**Hand-over after the visit: sub-micro hobby servo, 8 mm class**

The customer is a brand selling online to builders of small model aircraft, grippers and walking robots. They want a position servo whose output turns to the angle set by a receiver's pulse. Volume is 500,000 a year.

**Fit.** It drops into trays already in use:
- a plate with a cut-out of 20.4 x 8.7 mm and two M1.6 screws on its centre line, 23.3 mm apart
- the output axis on that line, 6.3 mm inward from one screw
- 16 mm free below the plate's top face and 11 mm above it, without the horn
- 30 mm at most along the screw line

Mass is 5 g at most, without the lead.

**Work.**
- Supply 4.8 V, and it must also accept 6 V. At most 1.5 W when stalled at 4.8 V.
- Moves 0.2 kg hung 10 mm from the axis, again and again.
- At 4.8 V, at least 0.055 N m at stall and 60 degrees in 0.10 s unloaded.
- A control surface that jams on a 6 V supply puts 0.079 N m on the output. Nothing may break.
- 180 degrees of travel. Pulses of 1 to 2 ms cover the middle 90 degrees, and 0.5 to 2.5 ms the whole. A wrong pulse must not let it run on past the end.
- Lost motion at the output no more than 3 degrees when new.

**Connection.** A 150 mm three-core lead with the usual three-way receiver plug at 2.54 mm pitch. Horns and their screw come in the bag, so their fit on the output is ours to choose.

**What comes back today.** Servos travel in thin padded bags and get knocked, and buyers press horns on with a thumb. The output must take a 20 N push along its axis. Leads get tugged during fitting, and a tug must not part a joint. Models land in dry grass, so dust must stay out. Nobody expects it to survive water.

# The design

Positions are in mm: X along the case from the lead's end, Z up from the base.

## What the tray and the horn ask

The cut-out allows a case of 20.1 x 8.5 mm at its widest. With walls of about 0.6 mm, some 7.2 mm is left inside, and that width governs everything else.

The hung load needs 0.2 x 9.81 x 0.010 = 0.020 N m. The worst load is the 6 V jam at 0.079 N m.

## Decisions

**1. A 6 mm coreless motor, standing at the far end.** A 10 mm iron-cored motor is wider than the case. A 6 x 10 mm coreless motor fits upright below the gears. Lying down it would also fit beside the position sensor, but the fastest mesh would then have to turn a right angle.

At 4.8 V, through 16 ohms of winding and 1.2 ohms of bridge and lead, it draws 0.28 A. That gives 0.28 x 1.45 = 0.41 mN m, or about 0.39 after its own friction.

**2. A ratio of 253:1.** The speed target is 100 rpm, so a 30,000 rpm motor allows at most 300:1. The torque target needs 0.055 / (0.00039 x 0.64) = 220:1, taking 64 percent efficiency over five meshes. The teeth are 11:32, 11:42, 11:33, 9:26 and 8:21, which multiply to 253.

**3. Two gear pins and five meshes.** The motor and output axes are 11.6 mm apart, and no wheel can exceed about 3.4 mm in radius. With one pin midway, each pinion would need a radius of 2.4 mm to reach. That is 1.4:1 a mesh, so some sixteen meshes.

- A small pin at X 13.025 carries the first gear across the gap.
- The slower gears alternate between a main pin at X 9.05 and the output axis at X 4.65, 4.4 mm apart.
- The first wheel lies level with the third. In the main stack it would add 1.1 mm and bring the shaft's tip 11.1 mm above the plate.

**4. Faces and materials that follow the load.** At 0.079 N m the last mesh carries 0.079 / 0.00319 = 25 N. Modules grow from 0.15 to 0.3 mm toward the output. Faces are 0.7 and 0.8 mm in the fast meshes and 3 mm in the last.

I estimate up to 62 MPa at the last roots. Plain nylon, good for about 45 MPa when moist, would fail there, so the fourth and output gears are PA6-GF30, at about 100 MPa. The plain nylon teeth see about 35 MPa at most. The first gear is acetal, because it runs fast between two nylon mates.

**5. Pins held at both ends.** If the 0.8 mm main pin stood in the deck alone, the fourth gear would put 25 N on it at 6.3 mm, less 11 N at 3.5 mm. That is 119 N mm on a section of 0.050 mm³, or 2,400 MPa. So its top stands in a round socket of the top case.

The small pin's socket is a slot, 0.25 mm longer than wide along the line of centres. The pin spacing can differ by 0.1 mm each way between the two mouldings, and two round sockets would bind.

**6. The potentiometer under the output.** Its 1.2 mm shaft enters the output gear directly and also serves as the third gear's axle. A sensor off to one side would need another gear, whose play would be read as position. The output's socket is drawn to nip the shaft's flat by 0.01 mm, so that the wiper does not lag; at the wide end of its band a plain flat would leave up to 0.03 mm of play. The flat reaches 0.52 mm to each side of its middle, so that is 0.03 / 0.52 = 0.058 rad, or 3.3 degrees each way, which is more than the brief allows. So the socket's flat has two small ribs that the shaft crushes on its way in, 0.06 mm high where its tip comes to rest. I accept shafts up to 0.02 mm thin across the flat, and the widest socket still grips those by 0.06 - 0.03 - 0.02 = 0.01 mm. I estimate 25 N to push the gear on, 13 N of it for the ribs, and more in a tight socket; whether the potentiometer bears that is to be tested.

**7. A thumb push that ends in the case.** The output gear settles on the third gear, and the third gear on a neck of the deck, after 0.04 mm. The potentiometer's shaft floats 0.15 mm, but pushing the gear on uses that up, and the ribs then hold the shaft there. A thumb's 20 N is less than the 25 N that slides the gear, so it can all pass through the potentiometer; whether the track bears that is to be tested. The smallest contact, on the neck, is about 2.3 mm², or 9 MPa at 20 N. Below the deck, the potentiometer stands on the board, and the board on posts of the bottom cover.

**8. Stops inside the tower.** A lug on the output gear meets blocks in the top case at 92 degrees each way. At 0.079 N m the contact carries 0.079 / 0.00278 = 28 N on 0.82 mm², or 35 MPa.

**9. A case in three parts.** Motor and sensor go in from below and gears from above, with a deck between them. A tub and lid would need a loose deck, and its fit would then add to the error between the pins and their sockets. Here one moulding holds both pins, the motor's seat and the shaft's neck.

The middle case's lip rises 1.4 mm and centres the top case before the pins reach their sockets. Four 1 x 14 mm screws clamp the three parts. The tabs are 1.1 mm thick and 27 mm overall.

**10. Lead and board.** A rib in the cover's slot squeezes the 1 mm lead to 0.7 mm against the middle case, so a tug is taken there before the solder. The level board carries the controller, a 3.3 V regulator and a 1.7 A bridge, against 0.35 A at the 6 V stall. The firmware cuts the drive back after two seconds of stall. No wire crosses a moving joint.

## Making 500,000 a year

- **Three case parts, PA6, injection moulded:** 0.5 degrees of draft on the outer walls and the main cavities. The motor's seat has none, for it has to centre the can.
- **Pinion and five gears, injection moulded:** each compound gear is one shot. The gates break off in sunk wells or under the pinion's hub, clear of the teeth. Bores form on ground core pins, corrected to measured mouldings. Two grooves in the output socket's pin form its ribs.
- **Board, FR4:** etched, placed and reflowed in panels.
- **Bought:** motor, 5 kilohm potentiometer, two steel pins, four thread-forming screws, two motor wires, lead with plug.

## Assembly and service

1. Press both pins into the middle case.
2. Press the pinion onto the motor's shaft. Glue the motor in from below.
3. Solder the potentiometer, lead and motor wires to the board outside the case. Push the board in and glue the potentiometer to its seat.
4. Lay in the lead and fit the bottom cover. Send a 1.5 ms pulse and turn the potentiometer's shaft by hand until the motor stops.
5. Drop on the second, first, third and fourth gears. Push on the output gear, lug toward the lead's end.
6. Grease the teeth, fit the top case and drive the screws from below.

Four screws give access to the gears. The glued motor and potentiometer are not meant to be replaced.

## Check against the brief

| Target | Verdict |
|---|---|
| Cut-out 20.4 x 8.7 mm | Met: 20.1 x 8.5 |
| Screws 23.3 mm apart, axis 6.3 mm in | Met |
| 16 mm below, 11 above, 30 long | Met: 14.5, 10.0, 27 |
| 5 g without lead | Met on an estimate of 4 g; to be weighed |
| 0.2 kg at 10 mm | Lift met: 0.020 N m against 0.063 at stall. Repeated lifting is not shown: 0.021 rated leaves little margin, so the motor's heating has to be worked out; wear to be tested |
| 0.055 N m at stall | Met by calculation: 0.00039 x 253 x 0.64 = 0.063 |
| 60 degrees in 0.10 s | Not shown: 0.084 s at 30,000 rpm, about 0.09 with drag, but the start from rest comes on top and has to be worked out from the rotor's inertia |
| 1.5 W at stall, 4.8 V | Met at 16 ohms: 4.8 x (0.28 + 0.003 for the logic) = 1.36 W; the motor's order must exclude windings under 14.4 ohms |
| 0.079 N m jam at 6 V | To be tested; teeth and stops are within their estimates, but a fast run into a stop adds shock |
| 180 degrees, with an end to it | Met: 184 between stops |
| Pulse range | To be tested with the firmware |
| 4.8 and 6 V supply | Met by the motor, whose limit is 6 V; electronics to be tested |
| Lead and plug | Met: bought at 150 mm with the receiver plug |
| Horn fit | Chosen: 20 teeth on 3.45 mm; the horns are still to be designed |
| Lost motion 3 degrees | Missed at the bands' loose ends, otherwise to be tested; the socket's ribs keep the wiper from lagging (decision 6); estimated at 2, more with wide bores. At the bands' loose ends, play at the output and fourth gear plus backlash give about (0.13 + 0.08 + 0.03) / 3.19 = 0.075 rad, or 4.3 degrees: a miss, so the bands of the tower's bore, the output's shaft and the fourth gear's bore must be narrowed |
| 20 N push, lead tug | To be tested; the push can reach the potentiometer's track (decision 7) |
| Dust | To be tested; the upper seam is lapped and the output's bore is close, but the lower seam only butts and there is no gasket |

The weak spot is the small teeth's dependence on bore size. With every bore at its widest, I estimate that the contact ratio falls to about 1.0 and the gears run roughly. That stays open: the bores need tighter bands, or the meshes closer centres, before release. The bearings stay plain, since ball races would not fit these stacks.

design.py (build123d, millimetres) builds the pieces and their assembly, and ends with product, the parts list, where each made piece names the folder of its shop programs. Its other words: bodies: what moves as one, the first standing still; joins: how the copies of a body hold; joints: a tree, each at 0 in the pose drawn; stops: copies that meet at the end of a range; couples: gears, screws, belts and cables; cables: drawn only; order: each copy with the way it comes from, and how far; show: about six seconds of the product at work; yearly: how many are made in a year; spec: the ratings, loads, sizes and flows of such a product; drives: what moves each axis; tools: tool points with their payload; tolerances: datums, sizes and fits that matter, by piece.

FILE: design.py
"""Sub-micro hobby servo, 8 mm class: coreless motor, five spur stages, potentiometer and control board in a three-part case."""

from collections import namedtuple
from math import acos, cos, degrees, pi, radians, sin, tan

from build123d import *


# Case. X runs from the lead's end, Z up from the base.
LENGTH = 20.1  # at the tabs, where the draft is widest
WIDTH = 8.5
MIDDLE_X = 10
DRAFT = 0.5  # degrees
ROOF_Z = 19.1
SLOPE_X, SLOPE_DROP = 13.5, 1.3
OUTPUT_X = 4.65
TOWER_D, TOWER_Z = 8.7, 21.9
LOBE_D = 4.7
TAB_Z, TAB_THICK, TAB_R, OVER_TABS = 14.5, 1.1, 5.7, 27
TAB_HOLE, TAB_PITCH = 1.8, 23.3  # ISO 273 clearance for M1.6 mounting screws
WALL, ROOF, TOWER_ROOF, FLOOR = 0.6, 0.7, 0.6, 0.7
LOW_SEAM, HIGH_SEAM = 1.9, 11.7
DECK_Z, DECK = 12.1, 0.8
LIP, LIP_Z, LIP_GAP = 0.65, 13.1, 4  # the deck's lip centres the top case before the pins reach their sockets
LAP_PLAY, LAP_DRAFT = 0.05, 5  # between the lip and the top case's skirt
BLEND, ROOT_BLEND = 0.4, 0.2  # inside corners
LEAD_IN, WIDE_LEAD_IN = 0.15, 0.3
TOWER_ROOM, LOBE_ROOM = 7.2, 3.6  # at the seam

# A screw in each corner, from below into the top case
CORNER_X, CORNER_Y, CORNER_HOLE = 8.8, 3, 1.15
NEAR_BOSS_CORED, FAR_BOSS_CORED = 6.3, 5.5
CORNER_WAIST_Z = (LOW_SEAM + HIGH_SEAM) / 2  # the screw holes are cored from both ends
TOP_BOSS, COLUMN, COVER_BOSS = 1, 1.15, 1.3  # radii
SCREW_D, SCREW_LONG, SCREW_HEAD, SCREW_HEAD_HIGH = 1, 14, 1.6, 0.5
SCREW_PITCH, SCREW_THREAD = 0.32, 4
SCREW_PILOT, SCREW_SEAT_Z, COUNTERBORE = 0.8, 0.65, 1.7
NEAR_SCREWS, FAR_SCREWS = ([(MIDDLE_X + end * CORNER_X, side * CORNER_Y) for side in (-1, 1)] for end in (-1, 1))
SCREWS = NEAR_SCREWS + FAR_SCREWS

# Gear train, greased, from the motor to the output: 253 to 1. At the 6 V stall of 0.079 N m the roots carry 62 MPa at most
# in the glass-filled teeth and 35 MPa in the plain nylon ones. With the drawn play taken up, each mesh keeps a contact ratio over 1.1.
LOBE_CENTRES = 4.4
Stage = namedtuple("Stage", "module pinion wheel shift face centres gates")  # shift: modules, out on the pinion; the wheel is shifted in to suit the centres
STAGES = [
    Stage(0.15, 11, 32, 0.25, 0.8, 3.225, 3),
    Stage(0.15, 11, 42, 0.25, 0.7, 3.975, 3),
    Stage(0.2, 11, 33, 0.25, 1.2, LOBE_CENTRES, 3),
    Stage(0.25, 9, 26, 0.3, 2, LOBE_CENTRES, 4),  # with four gates the fronts meet amid the pinion's teeth, off their roots
    Stage(0.3, 8, 21, 0.25, 3, LOBE_CENTRES, 1),  # one gate, on the side of the working teeth and the socket's flat
]
PRESSURE_ANGLE = 20
PINION_ADDENDUM, WHEEL_ADDENDUM, ROOT_PLAY = 1, 0.9, 0.2  # modules
BACKLASH = 0.1  # modules, in each mesh
GEAR_GAP, END_PLAY, TOP_PLAY = 0.3, 0.02, 0.1  # between wheels, under each gear, above each stack, which floats by under half the gap
RUN_PLAY, GLUE_PLAY, UNIT_PLAY = 0.03, 0.03, 0.02  # on the diameter: bores, glued seats, inside bought units
# Bands of the fits, under and over the drawn diameter. They are moulded on ground pins, which are corrected after trials.
RUN_BAND, PRESS_BAND, PUSH_BAND = [-0.015, 0.05], [-0.05, 0.01], [-0.025, 0.04]
TOWER_BAND, JOURNAL_BAND, SOCKET_BAND = [0, 0.07], [-0.05, 0.02], [-0.045, 0.045]
MOTOR_SEAT_BAND = [-0.05, 0.03]  # the seat sets the first mesh
BORE_EDGE = 0.08
GATE_RING, GATE_WELL, GATE_SUNK = 0.65, 0.8, 0.2  # the gates break off in wells, at this share of the pitch radius
MAIN_PIN_X = OUTPUT_X + LOBE_CENTRES
SMALL_PIN_X = MAIN_PIN_X + STAGES[1].centres
MOTOR_BACK_OFF = 0.025  # room in the first mesh for the pinion, which grows as it is pressed on, and for the can's play in its seat
MOTOR_X = SMALL_PIN_X + STAGES[0].centres + MOTOR_BACK_OFF
# From the second on, each wheel lies one gap above the one before. The first gear stands on its pinion, its wheel level with the third.
LOWEST_WHEEL_Z, SWEEP_R = 12.5, 3.4  # the deck's bosses keep out of the second wheel's sweep
STACK_Z = [LOWEST_WHEEL_Z + sum(s.face + GEAR_GAP for s in STAGES[1:k]) for k in range(1, len(STAGES))]
WHEEL_Z = [STACK_Z[1], *STACK_Z]
FIRST_WHEEL_TOP, OUTPUT_WHEEL_TOP = WHEEL_Z[0] + STAGES[0].face, WHEEL_Z[4] + STAGES[4].face
MAIN_PIN_D, MAIN_PIN_LONG, MAIN_PIN_Z = 0.8, 12, 9.25
SMALL_PIN_D, SMALL_PIN_LONG, SMALL_PIN_Z = 0.6, 7, 11.15
PIN_BOSS, PIN_PRESS = 1.1, 0.02  # both pins are pressed to the floor of holes in the deck, tight by this share of their diameter
SOCKET_BOSS, SOCKET_PLAY, PIN_END_PLAY, SMALL_SOCKET_Z = 0.9, 0.01, 0.2, 17.3  # their tops stand in sockets of the top case
SOCKET_SLOT = 0.25  # the small pin's socket is this much longer along the line of centres, for the pins' distance scatters by 0.1 each way between the two cases
NECK_R, NECK_TOP_R = 1.5, 1.1  # the deck's bearing for the potentiometer's shaft, and its thrust face
KEEPER, KEEPER_WIDE, KEEPER_OFF = 0.6, 0.9, 0.65  # rib that holds the first gear down

# Output
SHAFT_BORE, SHAFT_TIP_Z = 3.5, 24.5
SHAFT_D = SHAFT_BORE - RUN_PLAY
SPLINE_D, SPLINE_LONG = 3.45, 2.5
SPLINE_TEETH, SPLINE_DEEP, SPLINE_LAND = 20, 0.25, 0.13
HORN_PILOT, HORN_PILOT_DEEP = 1.1, 3.5  # for the 1.4 self-tapping horn screw
SHOULDER_D, SHOULDER_TOP = 4.1, TOWER_Z - TOWER_ROOF - TOP_PLAY
LUG_R, LUG_ANGLE = 3.41, 3 * 360 / STAGES[4].wheel  # over three teeth that never come into mesh
STOP_Z, STOP_ANGLE, STOP_INNER = OUTPUT_WHEEL_TOP + 0.25, 30, 2.15
TRAVEL = 92  # degrees each way, to the stops
# The output gear stops on the third gear, which passes a push on the horn to the deck's neck after 0.04. Pushing the gear on uses up the potentiometer's float, so its shaft can take the push too.
SOCKET_DEEP, FLAT_NIP = 2.7, 0.01  # the socket nips the potentiometer's flat, so that the wiper doesn't lag
CRUSH_LONG, CRUSH_Y, CRUSH_LOW, CRUSH_HIGH = 1.5, 0.35, 0.02, 0.08  # two ribs on the socket's flat, 0.06 high at the shaft's tip, grip it in the widest socket too; the gear slides on at about 25 N

# Motor and potentiometer, both glued into seats against the deck's underside
SEAT_Z = DECK_Z - DECK
MOTOR_D, MOTOR_LONG, MOTOR_NOSE, MOTOR_NOSE_HIGH = 6, 10, 2.2, 0.2
MOTOR_SHAFT, MOTOR_FLAT, MOTOR_SHAFT_OUT = 0.8, 0.6, 3.2
MOTOR_SLEEVE, MOTOR_SEAT, MOTOR_ROOM, NOSE_HOLE, MOTOR_TAG_Y = 5, 3, 6.2, 3, 1.1
MOTOR_BACK_Z = SEAT_Z - MOTOR_LONG
MOTOR_PINION_Z, PINION_HUB, PINION_HUB_HIGH, PINION_PRESS = 12.8, 2.6, 0.4, 0.02  # the flat drives it; the first wheel lies over its hub
PINION_LONG, PINION_ROUND = SEAT_Z + MOTOR_SHAFT_OUT - MOTOR_PINION_Z, 0.5  # the top of its bore is fully round, for the pin gauges
POT_D, POT_HIGH, POT_BUSH, POT_BUSH_HIGH = 6, 2.8, 2, 0.5
POT_SHAFT, POT_FLAT, POT_SHAFT_OUT, POT_FLOAT = 1.2, 0.9, 8.3, 0.15  # the shaft floats endwise on the wiper's spring
POT_PEG, POT_PEG_Y = 0.8, 2.3
POT_STAND, POT_FOOT, POT_BASE = 3, 3, 0.8  # it stands on the board on two feet, straight over two posts of the cover
POT_PIN, POT_PIN_Y, POT_PIN_PITCH, POT_PIN_OUT = 0.3, -2.45, 1.1, 0.4  # its three pins are soldered through the board
TAG_WIDE, TAG_THICK, TAG_LONG = 0.6, 0.2, 0.4
CAN_EDGE, SHAFT_EDGE, ROTOR_DEEP = 0.4, 0.1, 9

# Board, wires and lead
BOARD_X0, BOARD_X1, BOARD_WIDE, BOARD_THICK = 0.8, 13.1, 6.8, 0.8
BOARD_Z = SEAT_Z - POT_HIGH - POT_STAND - BOARD_THICK
BOARD_NOTCH, BOARD_CORNER = 1.3, 0.5  # radii
LEDGE_X, LEDGE_Y, LEDGE_WIDE = 11, 3.15, 0.7
POST_Y, BOARD_PLAY = 2.9, 0.2  # the board lies on the cover's posts, with play under the ledges
LEDGE_Z = BOARD_Z + BOARD_THICK + BOARD_PLAY
LEAD_WIDE, LEAD_THICK, LEAD_Z, LEAD_OUT = 3.8, 1, 1.4, 3.1  # the first 3 mm of a 150 mm lead with its JR plug
LEAD_INSIDE, CORE_PITCH = 1, 1.27
PINCH, PINCH_X, PINCH_WIDE = 0.3, 0.38, 0.45  # strain relief: a rib in the slot squeezes the lead against the middle case
WIRE_D, WIRE_BEND, WIRE_Z = 0.5, 1.6, 1  # 32 AWG
LOOP_X, LOOP_Y = 9, 2.6  # the motor's wires are 16 long, to be soldered outside the case, and lie in a loop
PAD_HOLE = 0.5  # for the potentiometer's pins and the wires' stripped ends of 0.25
LEAD_PADS = [(5.3, k * CORE_PITCH) for k in (-1, 0, 1)]  # signal, supply, ground
POT_PADS = [(OUTPUT_X + k * POT_PIN_PITCH, POT_PIN_Y) for k in (-1, 0, 1)]  # ground, wiper, 3.3 V
MOTOR_PADS = [(12.15, -0.45), (12.15, 0.65)]

UP = (Align.CENTER, Align.CENTER, Align.MIN)
DOWN = (Align.CENTER, Align.CENTER, Align.MAX)


def lean(z):
    """How far the draft has brought the outside in at height z."""
    return abs(z - TAB_Z) * tan(radians(DRAFT))


def polar(r, angle):
    return r * cos(radians(angle)), r * sin(radians(angle))


def case_outline(z):
    with BuildSketch(Plane.XY.offset(z)) as outline:
        with Locations((MIDDLE_X, 0)):
            Rectangle(LENGTH - 2 * lean(z), WIDTH - 2 * lean(z))
    return outline.sketch


def room_outline(z, boss, inset=WALL):
    """The inside of the case at height z, less a boss of that radius in each corner."""
    with BuildSketch(Plane.XY.offset(z)) as outline:
        with Locations((MIDDLE_X, 0)):
            Rectangle(LENGTH - 2 * (lean(z) + inset), WIDTH - 2 * (lean(z) + inset))
        with Locations(*SCREWS):
            Circle(boss, mode=Mode.SUBTRACT)
        fillet(outline.vertices(), BLEND)
    return outline.sketch


def drafted(outline, to_z, angle=DRAFT, blend=0):
    """A prism from the outline to the height to_z, narrowing on the way; blend rounds its far edge."""
    z = outline.center().Z
    way = Plane((0, 0, z), z_dir=(0, 0, to_z - z))
    with BuildPart(mode=Mode.PRIVATE) as prism:
        extrude(outline, amount=to_z - z, dir=(0, 0, 1))
        draft(prism.faces() - prism.faces().filter_by(Plane.XY), way, angle)
        if blend:
            fillet(prism.faces().sort_by(Axis(way.origin, way.z_dir))[-1].edges(), blend)
    return prism.part


def sector(inner, outer, start, end):
    with BuildSketch() as ring:
        with BuildLine():
            a = CenterArc((0, 0), inner, start, end - start)
            b = CenterArc((0, 0), outer, start, end - start)
            Line(a @ 0, b @ 0)
            Line(a @ 1, b @ 1)
        make_face()
    return ring.sketch


def flatted(d, across):
    """A shaft's section with one flat, toward +X."""
    with BuildSketch() as section:
        Circle(d / 2)
        with Locations((across - d / 2, 0)):
            Rectangle(d, d, align=(Align.MIN, Align.CENTER), mode=Mode.SUBTRACT)
    return section.sketch


def pinch_rib(floor):
    """The strain relief's section, standing on the slot's floor."""
    with BuildSketch(Plane.XZ) as rib, Locations((PINCH_X, floor)):
        Trapezoid(PINCH_WIDE, PINCH, 75, align=(Align.CENTER, Align.MIN))
    return rib.sketch


def gear_outline(module, teeth, shift, addendum, dedendum, turn):
    """Involute teeth with round roots; one tooth points along turn."""
    pressure = radians(PRESSURE_ANGLE)
    pitch = module * teeth / 2
    base, tip, root = pitch * cos(pressure), pitch + module * (addendum + shift), pitch - module * (dedendum - shift)
    foot = root + 0.25 * module
    start = max(base, foot)
    at_base = (pi / 2 + 2 * shift * tan(pressure) - BACKLASH / 2) / teeth + tan(pressure) - pressure
    step = 360 / teeth

    def flank(r, side, middle=0):
        roll = acos(min(base / r, 1))
        return polar(r, middle + side * degrees(at_base - tan(roll) + roll))

    with BuildLine(mode=Mode.PRIVATE) as tooth:
        for side in (-1, 1):
            ThreePointArc(*[flank(r, side) for r in (start, 0.6 * start + 0.4 * tip, tip)])
        ThreePointArc(flank(tip, -1), (tip, 0), flank(tip, 1))
        ThreePointArc(flank(start, 1), polar(root, step / 2), flank(start, -1, step))
    with BuildSketch() as outline:
        make_face([edge.rotate(Axis.Z, turn + k * step) for k in range(teeth) for edge in tooth.edges()])
    return outline.sketch


def pinion_outline(stage, facing):
    return gear_outline(stage.module, stage.pinion, stage.shift, PINION_ADDENDUM, WHEEL_ADDENDUM + ROOT_PLAY, facing)


def wheel_outline(stage, facing):
    shift = stage.centres / stage.module - (stage.pinion + stage.wheel) / 2 - stage.shift
    return gear_outline(stage.module, stage.wheel, shift, WHEEL_ADDENDUM, PINION_ADDENDUM + ROOT_PLAY, facing + 180 / stage.wheel)


def gate_places(stage):
    return [polar(GATE_RING * stage.module * stage.wheel / 2, 360 * k / stage.gates) for k in range(stage.gates)]


def spline_outline():
    """Straight flanks between equal lands at tip and root."""
    tip, root, step = SPLINE_D / 2, SPLINE_D / 2 - SPLINE_DEEP, 360 / SPLINE_TEETH
    corners = [(r, middle + side * degrees(SPLINE_LAND / 2 / r)) for r, middle in ((tip, 0), (root, step / 2)) for side in (-1, 1)]
    with BuildSketch() as outline:
        Polygon(*[polar(r, angle + k * step) for k in range(SPLINE_TEETH) for r, angle in corners], align=None)
    return outline.sketch


def make_top_case():
    near, far = MIDDLE_X - LENGTH / 2, MIDDLE_X + LENGTH / 2
    eave_z, ceiling, tower_ceiling = ROOF_Z - SLOPE_DROP, ROOF_Z - ROOF, TOWER_Z - TOWER_ROOF
    with BuildPart() as case:
        with BuildSketch(Plane.XZ):
            Polygon((near + lean(HIGH_SEAM), HIGH_SEAM), (far - lean(HIGH_SEAM), HIGH_SEAM), (far, TAB_Z), (far - lean(eave_z), eave_z),
                    (SLOPE_X, ROOF_Z), (near + lean(ROOF_Z), ROOF_Z), (near, TAB_Z), align=None)
        extrude(amount=WIDTH, both=True)
        for x, d in ((OUTPUT_X, TOWER_D), (MAIN_PIN_X, LOBE_D)):
            with BuildSketch(Plane.XY.offset(ROOF_Z)), Locations((x, 0)):
                Circle(d / 2)
            extrude(amount=TOWER_Z - ROOF_Z, taper=DRAFT)
        with BuildSketch(Plane.XY.offset(TAB_Z)), Locations((MIDDLE_X, 0)), GridLocations(OVER_TABS - 2 * TAB_R, 0, 2, 1):
            Circle(TAB_R)
        extrude(amount=TAB_THICK, taper=DRAFT)
        with BuildSketch(Plane.YZ):  # the two sides trim tabs and tower
            side = [(WIDTH / 2 - lean(z), z) for z in (HIGH_SEAM, TAB_Z, TOWER_Z)]
            Polygon(*side, *[(-y, z) for y, z in reversed(side)], align=None)
        extrude(amount=OVER_TABS, both=True, mode=Mode.INTERSECT)
        with Locations((MIDDLE_X, 0, TAB_Z)), GridLocations(TAB_PITCH, 0, 2, 1):
            Hole(TAB_HOLE / 2)

        with BuildPart(mode=Mode.SUBTRACT):  # gear room
            add(drafted(room_outline(HIGH_SEAM, TOP_BOSS), ceiling))
            split(bisect_by=Plane((SLOPE_X, 0, ceiling), z_dir=(SLOPE_DROP, 0, far - SLOPE_X)), keep=Keep.BOTTOM)
        for x, d in ((OUTPUT_X, TOWER_ROOM), (MAIN_PIN_X, LOBE_ROOM)):
            with BuildSketch(Plane.XY.offset(HIGH_SEAM)), Locations((x, 0)):
                Circle(d / 2)
            extrude(amount=tower_ceiling - HIGH_SEAM, taper=DRAFT, mode=Mode.SUBTRACT)
        with Locations((OUTPUT_X, 0, tower_ceiling)):
            Hole(SHAFT_BORE / 2, TOWER_ROOF)
            Cone(SHAFT_BORE / 2 + LEAD_IN / 2, SHAFT_BORE / 2, LEAD_IN / 2, align=UP, mode=Mode.SUBTRACT)

        with BuildSketch(Plane.XY.offset(STOP_Z)), Locations((OUTPUT_X, 0)):  # travel stops
            stop_face = 180 - LUG_ANGLE / 2 - TRAVEL
            for start in (stop_face - STOP_ANGLE, -stop_face):
                add(sector(STOP_INNER, TOWER_ROOM / 2 + WALL / 4, start, start + STOP_ANGLE))
        extrude(amount=tower_ceiling - STOP_Z)

        main_socket_z = OUTPUT_WHEEL_TOP + TOP_PLAY
        sockets = ((MAIN_PIN_X, MAIN_PIN_D, main_socket_z, LEAD_IN, tower_ceiling), (SMALL_PIN_X, SMALL_PIN_D, SMALL_SOCKET_Z, WIDE_LEAD_IN, ceiling))
        for x, d, mouth, lead_in, roof in sockets:  # bosses for the pins' tops, with their lead-ins
            with Locations((x, 0, mouth)):
                Cylinder(SOCKET_BOSS, roof - mouth, align=UP)
                Cone(d / 2 + lead_in, d / 2, lead_in, align=UP, mode=Mode.SUBTRACT)
        with Locations((MAIN_PIN_X, 0, main_socket_z)):  # the main pin's socket is round
            Cylinder((MAIN_PIN_D + SOCKET_PLAY) / 2, MAIN_PIN_Z + MAIN_PIN_LONG + PIN_END_PLAY - main_socket_z, align=UP, mode=Mode.SUBTRACT)
        with BuildSketch(Plane.XY.offset(SMALL_SOCKET_Z)), Locations((SMALL_PIN_X, 0)):  # the small pin's is a slot, whose flanks take the teeth's driving force
            SlotCenterToCenter(SOCKET_SLOT, SMALL_PIN_D + SOCKET_PLAY)
        extrude(amount=SMALL_PIN_Z + SMALL_PIN_LONG + PIN_END_PLAY - SMALL_SOCKET_Z, mode=Mode.SUBTRACT)
        with BuildSketch(Plane.XY.offset(ceiling)), Locations((SMALL_PIN_X + KEEPER_OFF, 0)):  # keeper
            Rectangle(KEEPER, KEEPER_WIDE, align=(Align.MIN, Align.CENTER))
        extrude(amount=FIRST_WHEEL_TOP + TOP_PLAY - ceiling, taper=DRAFT)

        for places, deep in ((NEAR_SCREWS, NEAR_BOSS_CORED), (FAR_SCREWS, FAR_BOSS_CORED)):
            with Locations(Plane.XY.offset(HIGH_SEAM)), Locations(*places):
                Cylinder(SCREW_PILOT / 2, deep, align=UP, mode=Mode.SUBTRACT)
                Cone(SCREW_D / 2, SCREW_PILOT / 2, SCREW_PITCH, align=UP, mode=Mode.SUBTRACT)
    return case.part


def make_middle_case():
    seat_mouth = SEAT_Z - MOTOR_SEAT
    with BuildPart() as case:
        extrude(case_outline(HIGH_SEAM), amount=LOW_SEAM - HIGH_SEAM, taper=DRAFT)
        add(drafted(room_outline(HIGH_SEAM, TOP_BOSS + LAP_PLAY, WALL + LAP_PLAY), LIP_Z, LAP_DRAFT))  # deck and lip lap into the top case
        with BuildSketch(Plane.XY.offset(LIP_Z), mode=Mode.PRIVATE) as deck:  # the lip is broken beside the second wheel
            add(room_outline(LIP_Z, TOP_BOSS + LAP_PLAY + LIP, WALL + LAP_PLAY + LIP).moved(Pos(Z=-LIP_Z)))
            with Locations((MAIN_PIN_X, 0)):
                Rectangle(LIP_GAP, WIDTH)
        add(drafted(deck.sketch, DECK_Z), mode=Mode.SUBTRACT)

        with BuildSketch(Plane.XY.offset(LOW_SEAM), mode=Mode.PRIVATE) as room:
            near = MIDDLE_X - LENGTH / 2 + lean(LOW_SEAM) + WALL
            with Locations((near, 0)):
                Rectangle(MOTOR_X - near, WIDTH - 2 * (lean(LOW_SEAM) + WALL), align=(Align.MIN, Align.CENTER))
            with Locations(*NEAR_SCREWS):
                Circle(COLUMN, mode=Mode.SUBTRACT)
            fillet(room.vertices(), BLEND)
        add(drafted(room.sketch, SEAT_Z, blend=ROOT_BLEND), mode=Mode.SUBTRACT)

        with BuildSketch(Plane.XY.offset(SEAT_Z)), Locations((MOTOR_X, 0)):  # motor sleeve
            Circle(MOTOR_ROOM / 2 + WALL)
        extrude(amount=-MOTOR_SLEEVE, taper=DRAFT)
        with BuildSketch(Plane.XY.offset(SEAT_Z)), Locations((MOTOR_X, 0)):  # webs from the sleeve to the sides
            Rectangle(MOTOR_D - 2 * WALL, WIDTH - WALL)
        extrude(amount=-MOTOR_SLEEVE, taper=DRAFT)
        with BuildSketch(Plane.XY.offset(LOW_SEAM)), Locations((MOTOR_X, 0)):
            Circle(MOTOR_ROOM / 2)
        extrude(amount=seat_mouth - LOW_SEAM, taper=DRAFT, mode=Mode.SUBTRACT)

        with BuildSketch(Plane.XY.offset(SEAT_Z)):  # ribs whose ends are the board's ledges
            root = (SEAT_Z - LEDGE_Z) * tan(radians(DRAFT))
            with Locations(*[(LEDGE_X, side * (LEDGE_Y + WALL / 2)) for side in (-1, 1)]):
                Rectangle(LEDGE_WIDE + 2 * root, WALL + 2 * root)
        extrude(amount=LEDGE_Z - SEAT_Z, taper=DRAFT)

        with Locations((OUTPUT_X, 0, SEAT_Z)):  # potentiometer seat; its neck bears the shaft and carries the third gear
            Cylinder(NECK_R, WHEEL_Z[2] - GEAR_GAP - SEAT_Z, align=UP)
            Cylinder(NECK_TOP_R, WHEEL_Z[2] - END_PLAY - SEAT_Z, align=UP)
            Cylinder((POT_BUSH + GLUE_PLAY) / 2, POT_BUSH_HIGH + TOP_PLAY, align=UP, mode=Mode.SUBTRACT)
            Cone(POT_BUSH / 2 + LEAD_IN, (POT_BUSH + GLUE_PLAY) / 2, LEAD_IN, align=UP, mode=Mode.SUBTRACT)
            Hole((POT_SHAFT + RUN_PLAY) / 2)
            with Locations((0, 0, POT_BUSH_HIGH + TOP_PLAY)):
                Cone(POT_SHAFT / 2 + LEAD_IN, POT_SHAFT / 2, LEAD_IN, align=UP, mode=Mode.SUBTRACT)
            with Locations((0, POT_PEG_Y)):
                Hole((POT_PEG + GLUE_PLAY) / 2)

        boss_top = LOWEST_WHEEL_Z - END_PLAY
        for x, d, foot in ((MAIN_PIN_X, MAIN_PIN_D, MAIN_PIN_Z), (SMALL_PIN_X, SMALL_PIN_D, SMALL_PIN_Z)):  # gear pins
            with Locations((x, 0, boss_top)):
                Cylinder(PIN_BOSS, boss_top - foot + WALL, align=DOWN)
                Cylinder(d * (1 - PIN_PRESS) / 2, boss_top - foot, align=DOWN, mode=Mode.SUBTRACT)
                Cone(d / 2 - BORE_EDGE, d / 2 + BORE_EDGE, 2 * BORE_EDGE, align=DOWN, mode=Mode.SUBTRACT)
        with BuildSketch(Plane.XY.offset(LOWEST_WHEEL_Z - GEAR_GAP)), Locations((MAIN_PIN_X, 0)):  # the second wheel's sweep
            Circle(SWEEP_R)
            Circle(PIN_BOSS + WALL, mode=Mode.SUBTRACT)
        extrude(amount=WHEEL_Z[2] - LOWEST_WHEEL_Z + GEAR_GAP, mode=Mode.SUBTRACT)

        with Locations((MOTOR_X, 0, seat_mouth)):  # the motor's seat centres the can, and has no draft
            Cylinder((MOTOR_D + GLUE_PLAY) / 2, MOTOR_SEAT, align=UP, mode=Mode.SUBTRACT)
            Cylinder(NOSE_HOLE / 2, MOTOR_SEAT + DECK, align=UP, mode=Mode.SUBTRACT)

        for mouth in (LOW_SEAM, HIGH_SEAM):
            with BuildSketch(Plane.XY.offset(mouth)), Locations(*SCREWS):
                Circle(CORNER_HOLE / 2)
            extrude(amount=CORNER_WAIST_Z - mouth, taper=DRAFT, mode=Mode.SUBTRACT)
    return case.part


def make_bottom_cover():
    with BuildPart() as cover:
        extrude(case_outline(LOW_SEAM), amount=-LOW_SEAM, taper=DRAFT)
        add(drafted(room_outline(LOW_SEAM, COVER_BOSS), FLOOR, blend=ROOT_BLEND), mode=Mode.SUBTRACT)
        with BuildSketch(Plane.YZ), Locations((0, LEAD_Z - LEAD_THICK / 2)):  # the lead's slot
            RectangleRounded(LEAD_WIDE, 2 * LEAD_THICK, LEAD_THICK / 2, align=(Align.CENTER, Align.MIN))
        extrude(amount=MIDDLE_X - CORNER_X + COVER_BOSS, both=True, mode=Mode.SUBTRACT)
        extrude(pinch_rib(LEAD_Z - LEAD_THICK / 2), amount=LEAD_WIDE / 2, both=True)

        for top, outer in ((LOW_SEAM, WIDTH / 2 - WALL), (BOARD_Z, BOARD_WIDE / 2 + 2 * LAP_PLAY)):  # posts carry the board, back the potentiometer, and centre the cover in the middle case
            with BuildSketch(Plane.XY.offset(FLOOR)):
                for x, wide in ((OUTPUT_X, POT_FOOT), (LEDGE_X, LEDGE_WIDE)):
                    with Locations((x, 0)), GridLocations(0, POST_Y + outer, 1, 2):
                        Rectangle(wide, outer - POST_Y)
            extrude(amount=top - FLOOR, taper=DRAFT)
        with Locations((MOTOR_X, 0, MOTOR_BACK_Z - TOP_PLAY)):  # the far bosses are stepped round the motor's back
            Cylinder(MOTOR_D / 2 + LAP_PLAY, LOW_SEAM, align=UP, mode=Mode.SUBTRACT)

        with Locations(*SCREWS):
            Hole(CORNER_HOLE / 2)
            Cylinder(COUNTERBORE / 2, SCREW_SEAT_Z, align=UP, mode=Mode.SUBTRACT)
    return cover.part


def make_motor_pinion():
    with BuildPart() as pinion:
        extrude(pinion_outline(STAGES[0], 180), amount=PINION_LONG)
        Cylinder(PINION_HUB / 2, PINION_HUB_HIGH, align=UP)
        extrude(flatted(MOTOR_SHAFT - PINION_PRESS, MOTOR_FLAT - PINION_PRESS), amount=PINION_LONG, mode=Mode.SUBTRACT)
        with Locations((0, 0, PINION_LONG)):
            Hole((MOTOR_SHAFT - PINION_PRESS) / 2, PINION_ROUND)
        Cone((MOTOR_SHAFT + LEAD_IN) / 2, MOTOR_FLAT - MOTOR_SHAFT / 2, LEAD_IN, align=UP, mode=Mode.SUBTRACT)
    return pinion.part


def compound_gear(k, axle, long, driver_at, driven_at):
    """The wheel of stage k under the pinion of the next; the angles point at their mates."""
    bore = (axle + RUN_PLAY) / 2
    with BuildPart() as gear:
        extrude(wheel_outline(STAGES[k], driver_at), amount=STAGES[k].face)
        extrude(pinion_outline(STAGES[k + 1], driven_at), amount=long)
        Hole(bore)
        chamfer(gear.edges().filter_by(GeomType.CIRCLE).filter_by(lambda edge: edge.is_closed), BORE_EDGE)
        with Locations(*gate_places(STAGES[k])):
            Cylinder(GATE_WELL / 2, GATE_SUNK, align=UP, mode=Mode.SUBTRACT)
    return gear.part


def make_first_gear():
    return compound_gear(0, SMALL_PIN_D, FIRST_WHEEL_TOP - WHEEL_Z[1], 0, 180)


def make_second_gear():
    return compound_gear(1, MAIN_PIN_D, WHEEL_Z[3] - END_PLAY - WHEEL_Z[1], 0, 180)


def make_third_gear():
    return compound_gear(2, POT_SHAFT, WHEEL_Z[4] - END_PLAY - WHEEL_Z[2], 0, 0)


def make_fourth_gear():
    return compound_gear(3, MAIN_PIN_D, OUTPUT_WHEEL_TOP - WHEEL_Z[3], 180, 180)


def make_output_gear():
    face, tip = STAGES[4].face, SHAFT_TIP_Z - WHEEL_Z[4]
    with BuildPart() as gear:
        extrude(wheel_outline(STAGES[4], 0), amount=face)
        Cylinder(SHAFT_D / 2, tip - SPLINE_LONG, align=UP)
        extrude(spline_outline(), amount=tip)
        with BuildSketch(Plane.XZ):  # lead-in for the tower's bore and the horn
            Polygon((SPLINE_D / 2 - WIDE_LEAD_IN, tip), (SPLINE_D / 2 + WIDE_LEAD_IN, tip - 2 * WIDE_LEAD_IN), (SPLINE_D / 2 + WIDE_LEAD_IN, tip), align=None)
        revolve(axis=Axis.Z, mode=Mode.SUBTRACT)
        with BuildSketch():  # thrust shoulder and stop lug
            Circle(SHOULDER_D / 2)
            add(sector(SHAFT_D / 2, LUG_R, 180 - LUG_ANGLE / 2, 180 + LUG_ANGLE / 2))
        extrude(amount=SHOULDER_TOP - WHEEL_Z[4])
        with Locations((0, 0, tip)):
            Hole(HORN_PILOT / 2, HORN_PILOT_DEEP)
        extrude(flatted(POT_SHAFT + SOCKET_PLAY, POT_FLAT - FLAT_NIP), amount=SOCKET_DEEP, mode=Mode.SUBTRACT)
        Cone(POT_SHAFT / 2 + LEAD_IN, POT_FLAT - POT_SHAFT / 2, 2 * LEAD_IN, align=UP, mode=Mode.SUBTRACT)
        socket_flat = POT_FLAT - FLAT_NIP - (POT_SHAFT + SOCKET_PLAY) / 2
        with Locations(*[(socket_flat, side * CRUSH_Y, SOCKET_DEEP - CRUSH_LONG) for side in (-1, 1)]):  # crush ribs, rising toward the socket's end
            Cone(CRUSH_LOW, CRUSH_HIGH, CRUSH_LONG, align=UP)
        with Locations(*gate_places(STAGES[4])):
            Cylinder(GATE_WELL / 2, GATE_SUNK, align=UP, mode=Mode.SUBTRACT)
    return gear.part


def board_outline():
    with BuildSketch() as outline:
        with Locations((BOARD_X0, 0)):
            Rectangle(BOARD_X1 - BOARD_X0, BOARD_WIDE, align=(Align.MIN, Align.CENTER))
        with Locations(*NEAR_SCREWS):
            Circle(BOARD_NOTCH, mode=Mode.SUBTRACT)
        fillet(outline.vertices(), BOARD_CORNER)
    return outline.sketch


def make_control_board():
    with BuildPart() as board:
        extrude(board_outline(), amount=BOARD_THICK)
        with Locations(*POT_PADS, *MOTOR_PADS):
            Hole(PAD_HOLE / 2)
    return board.part


def make_motor_can():
    with BuildPart() as can:
        Cylinder(MOTOR_D / 2, MOTOR_LONG, align=DOWN)
        fillet(can.edges().group_by(Axis.Z)[-1], CAN_EDGE)
        Cylinder(MOTOR_NOSE / 2, MOTOR_NOSE_HIGH, align=UP)
        with Locations((0, 0, -MOTOR_LONG)), GridLocations(0, 2 * MOTOR_TAG_Y, 1, 2):
            Box(TAG_THICK, TAG_WIDE, TAG_LONG, align=DOWN)
        Hole((MOTOR_SHAFT + UNIT_PLAY) / 2, ROTOR_DEEP)
    return can.part


def make_motor_rotor():
    with BuildPart() as rotor:
        with Locations((0, 0, MOTOR_SHAFT_OUT)):
            Cylinder(MOTOR_SHAFT / 2, MOTOR_SHAFT_OUT + ROTOR_DEEP - END_PLAY, align=DOWN)
        chamfer(rotor.edges().group_by(Axis.Z)[-1], SHAFT_EDGE)
        with Locations((MOTOR_FLAT - MOTOR_SHAFT / 2, 0, MOTOR_PINION_Z - SEAT_Z)):
            Box(MOTOR_SHAFT, 2 * MOTOR_SHAFT, MOTOR_SHAFT_OUT, align=(Align.MIN, Align.CENTER, Align.MIN), mode=Mode.SUBTRACT)
    return rotor.part


def make_potentiometer():
    with BuildPart() as body:
        Cylinder(POT_D / 2, POT_HIGH, align=DOWN)
        Cylinder(POT_BUSH / 2, POT_BUSH_HIGH, align=UP)
        chamfer(body.edges().group_by(Axis.Z)[-1], LEAD_IN)
        with Locations((0, POT_PEG_Y)):
            Cylinder(POT_PEG / 2, POT_PEG, align=UP)
        with Locations((0, 0, -POT_HIGH)):
            Box(POT_FOOT, BOARD_WIDE, POT_BASE, align=UP)
            with GridLocations(0, POST_Y + BOARD_WIDE / 2, 1, 2):
                Box(POT_FOOT, BOARD_WIDE / 2 - POST_Y, POT_STAND, align=DOWN)
            with Locations((0, POT_PIN_Y)), GridLocations(POT_PIN_PITCH, 0, 3, 1):
                Cylinder(POT_PIN / 2, POT_STAND + BOARD_THICK + POT_PIN_OUT, align=DOWN)
        Hole((POT_SHAFT + UNIT_PLAY) / 2, POT_HIGH - WALL)
    return body.part


def make_potentiometer_shaft():
    with BuildPart() as shaft:
        with Locations((0, 0, POT_SHAFT_OUT)):
            Cylinder(POT_SHAFT / 2, POT_SHAFT_OUT + POT_HIGH - WALL - POT_FLOAT, align=DOWN)
        chamfer(shaft.edges().group_by(Axis.Z)[-1], SHAFT_EDGE)
        with Locations((POT_FLAT - POT_SHAFT / 2, 0, WHEEL_Z[4] - GEAR_GAP - SEAT_Z)):
            Box(POT_SHAFT, 2 * POT_SHAFT, POT_SHAFT_OUT, align=(Align.MIN, Align.CENTER, Align.MIN), mode=Mode.SUBTRACT)
    return shaft.part


def make_gear_pin(d, long):
    with BuildPart() as pin:
        Cylinder(d / 2, long, align=UP)
        chamfer(pin.edges().filter_by(GeomType.CIRCLE), d / 10)
    return pin.part


def make_main_pin():
    return make_gear_pin(MAIN_PIN_D, MAIN_PIN_LONG)


def make_small_pin():
    return make_gear_pin(SMALL_PIN_D, SMALL_PIN_LONG)


def make_case_screw():
    with BuildPart() as screw:
        Cylinder(SCREW_HEAD / 2, SCREW_HEAD_HIGH, align=UP)
        fillet(screw.edges().group_by(Axis.Z)[-1], SCREW_HEAD_HIGH / 2)
        with Locations((0, 0, SCREW_HEAD_HIGH)), PolarLocations(0, 2, angular_range=180):  # cross recess
            Box(SCREW_D, SCREW_D / 4, 0.7 * SCREW_HEAD_HIGH, align=DOWN, mode=Mode.SUBTRACT)
        Cylinder(SCREW_D / 2, SCREW_LONG, align=DOWN)
        chamfer(screw.edges().group_by(Axis.Z)[0], LEAD_IN)
    return screw.part


def make_lead():
    with BuildPart() as lead:
        with BuildSketch(Plane.YZ.offset(-LEAD_OUT)):
            SlotOverall(LEAD_WIDE, LEAD_THICK)
        extrude(amount=LEAD_OUT + LEAD_INSIDE)
        extrude(pinch_rib(-LEAD_THICK / 2), amount=LEAD_WIDE, both=True, mode=Mode.SUBTRACT)  # drawn as the rib dents it
    return lead.part


if __name__ == "__main__":
    case_screw = make_case_screw()
    assembly = Compound(children=[
        Location((0, 0, 0)) * make_middle_case(),  # Middle case-1
        Location((0, 0, 0)) * make_top_case(),  # Top case-1
        Location((0, 0, 0)) * make_bottom_cover(),  # Bottom cover-1
        Location((MOTOR_X, 0, SEAT_Z)) * make_motor_can(),  # Motor can-1
        Location((MOTOR_X, 0, SEAT_Z)) * make_motor_rotor(),  # Motor rotor-1
        Location((MOTOR_X, 0, MOTOR_PINION_Z)) * make_motor_pinion(),  # Motor pinion-1
        Location((SMALL_PIN_X, 0, SMALL_PIN_Z)) * make_small_pin(),  # Small pin-1
        Location((MAIN_PIN_X, 0, MAIN_PIN_Z)) * make_main_pin(),  # Main pin-1
        Location((SMALL_PIN_X, 0, FIRST_WHEEL_TOP), (180, 0, 0)) * make_first_gear(),  # First gear-1
        Location((MAIN_PIN_X, 0, WHEEL_Z[1])) * make_second_gear(),  # Second gear-1
        Location((OUTPUT_X, 0, WHEEL_Z[2])) * make_third_gear(),  # Third gear-1
        Location((MAIN_PIN_X, 0, WHEEL_Z[3])) * make_fourth_gear(),  # Fourth gear-1
        Location((OUTPUT_X, 0, WHEEL_Z[4])) * make_output_gear(),  # Output gear-1
        Location((OUTPUT_X, 0, SEAT_Z)) * make_potentiometer(),  # Potentiometer-1
        Location((OUTPUT_X, 0, SEAT_Z)) * make_potentiometer_shaft(),  # Potentiometer shaft-1
        Location((0, 0, BOARD_Z)) * make_control_board(),  # Control board-1
        Location((0, 0, LEAD_Z)) * make_lead(),  # Lead-1
        *[Location((x, y, SCREW_SEAT_Z), (180, 0, 0)) * case_screw for x, y in SCREWS],  # Case screw
    ])

# At 4.8 V, behind 1.2 ohms of bridge and lead, the motor stalls at 0.28 A and 0.39 mN m (motor constant 0.36 mN m per root watt).
# Through 253 to 1 at 64% that is 0.063 N m; free, the output turns 60 degrees in 0.09 s.
MOTOR = "coreless motor 6 x 10, flatted shaft 0.8, 4.8 V (6 V at most), 30000 rpm, 16 ohms, 1.45 mN m/A, solder tags"
HORN_RADIUS = 10
POTENTIOMETER = "servo potentiometer 6 mm, 5k linear, 220 degrees, flatted shaft 1.2, board pins and feet"
TRAIN = [("motor", "Motor pinion-1", MOTOR_X), ("first gear", "First gear-1", SMALL_PIN_X), ("second gear", "Second gear-1", MAIN_PIN_X),
         ("third gear", "Third gear-1", OUTPUT_X), ("fourth gear", "Fourth gear-1", MAIN_PIN_X), ("output", "Output gear-1", OUTPUT_X)]
ABOVE, BELOW = [0, 0, 1], [0, 0, -1]


def motor_wire(x, y, side):
    """From the motor's tag out along the floor, round the loop, and up into the pad at x, y."""
    out, back, high, wide = [-1, 0, 0], [1, 0, 0], BOARD_Z - WIRE_BEND, side * LOOP_Y
    way = [([MOTOR_X - TAG_THICK / 2, side * MOTOR_TAG_Y, WIRE_Z], out), ([x - WIRE_D, wide, WIRE_Z], out), ([LOOP_X, wide, WIRE_Z], out),
           ([LOOP_X - WIRE_BEND, (wide + y) / 2, (WIRE_Z + high) / 2], [0, y - wide, high - WIRE_Z]),
           ([LOOP_X, y, high], back), ([x - WIRE_BEND, y, high], back), ([x, y, BOARD_Z], ABOVE)]
    return [["case", point, heading] for point, heading in way]


def fit(x, z, d, band):
    """The band of an upright bore or journal."""
    return {"at": [x, 0, z], "d": d, "size": band}


product = {
    "name": "Sub-micro hobby servo",
    "yearly": 500000,
    "pieces": {
        "Top case": {"folder": "top_case", "material": "PA6", "finish": "#222222 plastic"},
        "Middle case": {"folder": "middle_case", "material": "PA6", "finish": "#222222 plastic"},
        "Bottom cover": {"folder": "bottom_cover", "material": "PA6", "finish": "#222222 plastic"},
        "Motor pinion": {"folder": "motor_pinion", "material": "PA6", "finish": "white plastic"},
        "First gear": {"folder": "first_gear", "material": "acetal (POM)", "finish": "white plastic"},
        "Second gear": {"folder": "second_gear", "material": "PA6", "finish": "white plastic"},
        "Third gear": {"folder": "third_gear", "material": "PA6", "finish": "white plastic"},
        # Both gears of the last mesh are glass-filled, for they take the stall torque
        "Fourth gear": {"folder": "fourth_gear", "material": "PA6-GF30", "finish": "white plastic"},
        "Output gear": {"folder": "output_gear", "material": "PA6-GF30", "finish": "white plastic"},
        "Control board": {"folder": "control_board", "material": "FR4", "finish": "green"},
        "Motor can": {"bought": MOTOR, "material": "steel, nickel plated", "finish": "nickel", "grams": 1.25},
        "Motor rotor": {"bought": MOTOR, "material": "stainless steel", "finish": "steel", "grams": 0.05},
        "Potentiometer": {"bought": POTENTIOMETER, "material": "PBT-GF30", "finish": "green plastic", "grams": 0.25},
        "Potentiometer shaft": {"bought": POTENTIOMETER, "material": "stainless steel", "finish": "steel", "grams": 0.09},
        "Main pin": {"bought": "hardened dowel pin 0.8 m6 x 12, steel", "material": "hardened steel", "finish": "steel", "grams": 0.05},
        "Small pin": {"bought": "ISO2338 0.6x7"},
        "Case screw": {"bought": "thread-forming micro screw 1 x 14, cross-recessed head 1.6", "material": "steel, nickel plated", "finish": "nickel", "grams": 0.09,
                       "threads": [{"male": True, "d": SCREW_D, "pitch": -SCREW_PITCH, "from": [0, 0, -SCREW_LONG], "to": [0, 0, SCREW_THREAD - SCREW_LONG]}]},
        # Shape and grams are those of the stub alone; the whole lead with its plug adds about 1.3 g
        "Lead": {"bought": "flat three-core servo lead, 28 AWG, 150 mm, with JR plug", "material": "copper wire in pvc", "finish": "#96661e plastic", "grams": 0.04},
    },
    "bodies": {
        "case": ["Middle case-1"],
        "motor": ["Motor rotor-1", "Motor pinion-1"],
        **{name: [copy] for name, copy, _ in TRAIN[1:-1]},
        "output": ["Output gear-1", "Potentiometer shaft-1"],
    },
    "joins": [
        ["Motor pinion-1", "Motor rotor-1", "press"],  # tight over the bore's whole band; the shaft's flat carries the torque
        ["Motor can-1", "Middle case-1", "glue"],
        ["Potentiometer-1", "Middle case-1", "glue"],
        ["Potentiometer-1", "Control board-1", "solder"],
        ["Main pin-1", "Middle case-1", "press"],
        ["Small pin-1", "Middle case-1", "press"],
        ["Output gear-1", "Potentiometer shaft-1", "press"],  # a push fit across the flat, whose ribs the shaft crushes
    ],
    "joints": [
        {"name": "output", "type": "hinge", "on": "case", "moves": "output", "at": [OUTPUT_X, 0, TOWER_Z], "axis": ABOVE, "range": [-TRAVEL, TRAVEL]},
        *[{"name": name, "type": "hinge", "on": "case", "moves": name, "at": [x, 0, z], "axis": ABOVE} for (name, _, x), z in zip(TRAIN[:-1], [SEAT_Z, *WHEEL_Z])],
    ],
    "stops": [{"joint": "output", "at": end, "between": ["Output gear-1", "Top case-1"]} for end in (-TRAVEL, TRAVEL)],
    "couples": [{"follows": fast[0], "drive": slow[0], "ratio": -stage.wheel / stage.pinion, "between": [fast[1], slow[1]]}
                for fast, slow, stage in reversed(list(zip(TRAIN, TRAIN[1:], STAGES)))],
    "drives": [{"joint": "output", "by": ["Motor can-1", "Motor rotor-1"], "rated": 0.021, "peak": 0.063, "speed": 670, "brake": False}],
    "tools": [{"on": "Output gear-1", "at": [OUTPUT_X + HORN_RADIUS, 0, SHAFT_TIP_Z], "payload_kg": 0.2}],  # at the outer hole of a horn, which isn't drawn
    # Supply: 4.8 to 6 V from the receiver, 0.4 A at most, by the lead's middle core and its ground core to J1.
    # Logic: 3.3 V, 3 mA, from the regulator U3, for the controller U1, the bridge's logic and the potentiometer.
    # Command: the lead's third core, through R1 to U1.
    # Motor: 0.35 A stalled at 6 V, from the 1.7 A bridge U2, by two wires from J2.
    # Potentiometer: its own three pins stand in the pads RV1; its wiper goes to U1's converter.
    # U1's program closes the loop, and cuts the drive back after two seconds of stall
    # No brake and no stop button: the bridge shorts the motor, and taking away the supply stops it.
    "cables": [
        *[{"d": LEAD_THICK, "finish": f"{colour} plastic", "through": [["case", [LEAD_INSIDE, y, LEAD_Z], [1, 0, 0]], ["case", [x, y, BOARD_Z - LEAD_THICK / 2], [1, 0, 3]]]}
          for (x, y), colour in zip(LEAD_PADS, ("orange", "red", "brown"))],
        *[{"d": WIRE_D, "finish": f"{colour} plastic", "through": motor_wire(*pad, side)} for pad, side, colour in zip(MOTOR_PADS, (-1, 1), ("blue", "red"))],
    ],
    "order": [
        {"put": ["Middle case-1"]},
        {"put": ["Main pin-1", "Small pin-1"], "from": ABOVE, "travel": 5},
        {"group": "motor", "steps": [{"put": ["Motor can-1", "Motor rotor-1"]}, {"put": ["Motor pinion-1"], "from": ABOVE, "travel": 3}]},
        {"put": ["@motor"], "from": BELOW, "travel": 15},
        # The potentiometer, the lead and the motor's two wires are soldered to the board outside the case
        {"group": "board", "steps": [{"put": ["Control board-1"]}, {"put": ["Potentiometer-1", "Potentiometer shaft-1"], "from": ABOVE, "travel": 3}]},
        {"put": ["@board"], "from": BELOW, "travel": 20},
        {"put": ["Lead-1"], "from": BELOW, "travel": 3},
        {"put": ["Bottom cover-1"], "from": BELOW, "travel": 5},  # the case stands on it from here on, so its posts back the potentiometer
        *[{"put": [f"{name} gear-1"], "from": ABOVE, "travel": 10} for name in ("Second", "First", "Third", "Fourth")],
        {"put": ["Output gear-1"], "from": ABOVE, "travel": 10},  # with the potentiometer at its middle
        {"put": ["Top case-1"], "from": ABOVE, "travel": 15},
        {"put": [f"Case screw-{k + 1}" for k in range(len(SCREWS))], "from": BELOW, "travel": 17},
    ],
    "show": [{"move": {"output": angle}, "seconds": seconds} for angle, seconds in ((45, 0.8), (-45, 1.1), (90, 1.4), (-90, 1.7), (0, 1))],
    "tolerances": {
        "Middle case": {"features": [fit(OUTPUT_X, LOWEST_WHEEL_Z, POT_SHAFT + RUN_PLAY, RUN_BAND), fit(MOTOR_X, SEAT_Z - MOTOR_SEAT / 2, MOTOR_D + GLUE_PLAY, MOTOR_SEAT_BAND),
                                     *[fit(x, DECK_Z, d * (1 - PIN_PRESS), PRESS_BAND) for x, d in ((MAIN_PIN_X, MAIN_PIN_D), (SMALL_PIN_X, SMALL_PIN_D))]]},
        "Top case": {"features": [fit(OUTPUT_X, TOWER_Z - TOWER_ROOF / 2, SHAFT_BORE, TOWER_BAND), fit(MAIN_PIN_X, OUTPUT_WHEEL_TOP + MAIN_PIN_D / 2, MAIN_PIN_D + SOCKET_PLAY, SOCKET_BAND)]},
        "Motor pinion": {"features": [fit(0, PINION_LONG - PINION_ROUND / 2, MOTOR_SHAFT - PINION_PRESS, PRESS_BAND)]},
        **{f"{name} gear": {"features": [fit(0, stage.face, axle + RUN_PLAY, RUN_BAND)]}
           for name, stage, axle in zip(("First", "Second", "Third", "Fourth"), STAGES, (SMALL_PIN_D, MAIN_PIN_D, POT_SHAFT, MAIN_PIN_D))},
        "Output gear": {"features": [fit(0, TOWER_Z - TOWER_ROOF / 2 - WHEEL_Z[4], SHAFT_D, JOURNAL_BAND), fit(0, SOCKET_DEEP / 2, POT_SHAFT + SOCKET_PLAY, PUSH_BAND)]},
    },
    "spec": {"grams": 4, "size": [OVER_TABS, WIDTH, SHAFT_TIP_Z], "volts": 4.8, "watts": 1.5,
             "loads": [{"joint": "output", "newton_metres": 0.079}]},
}
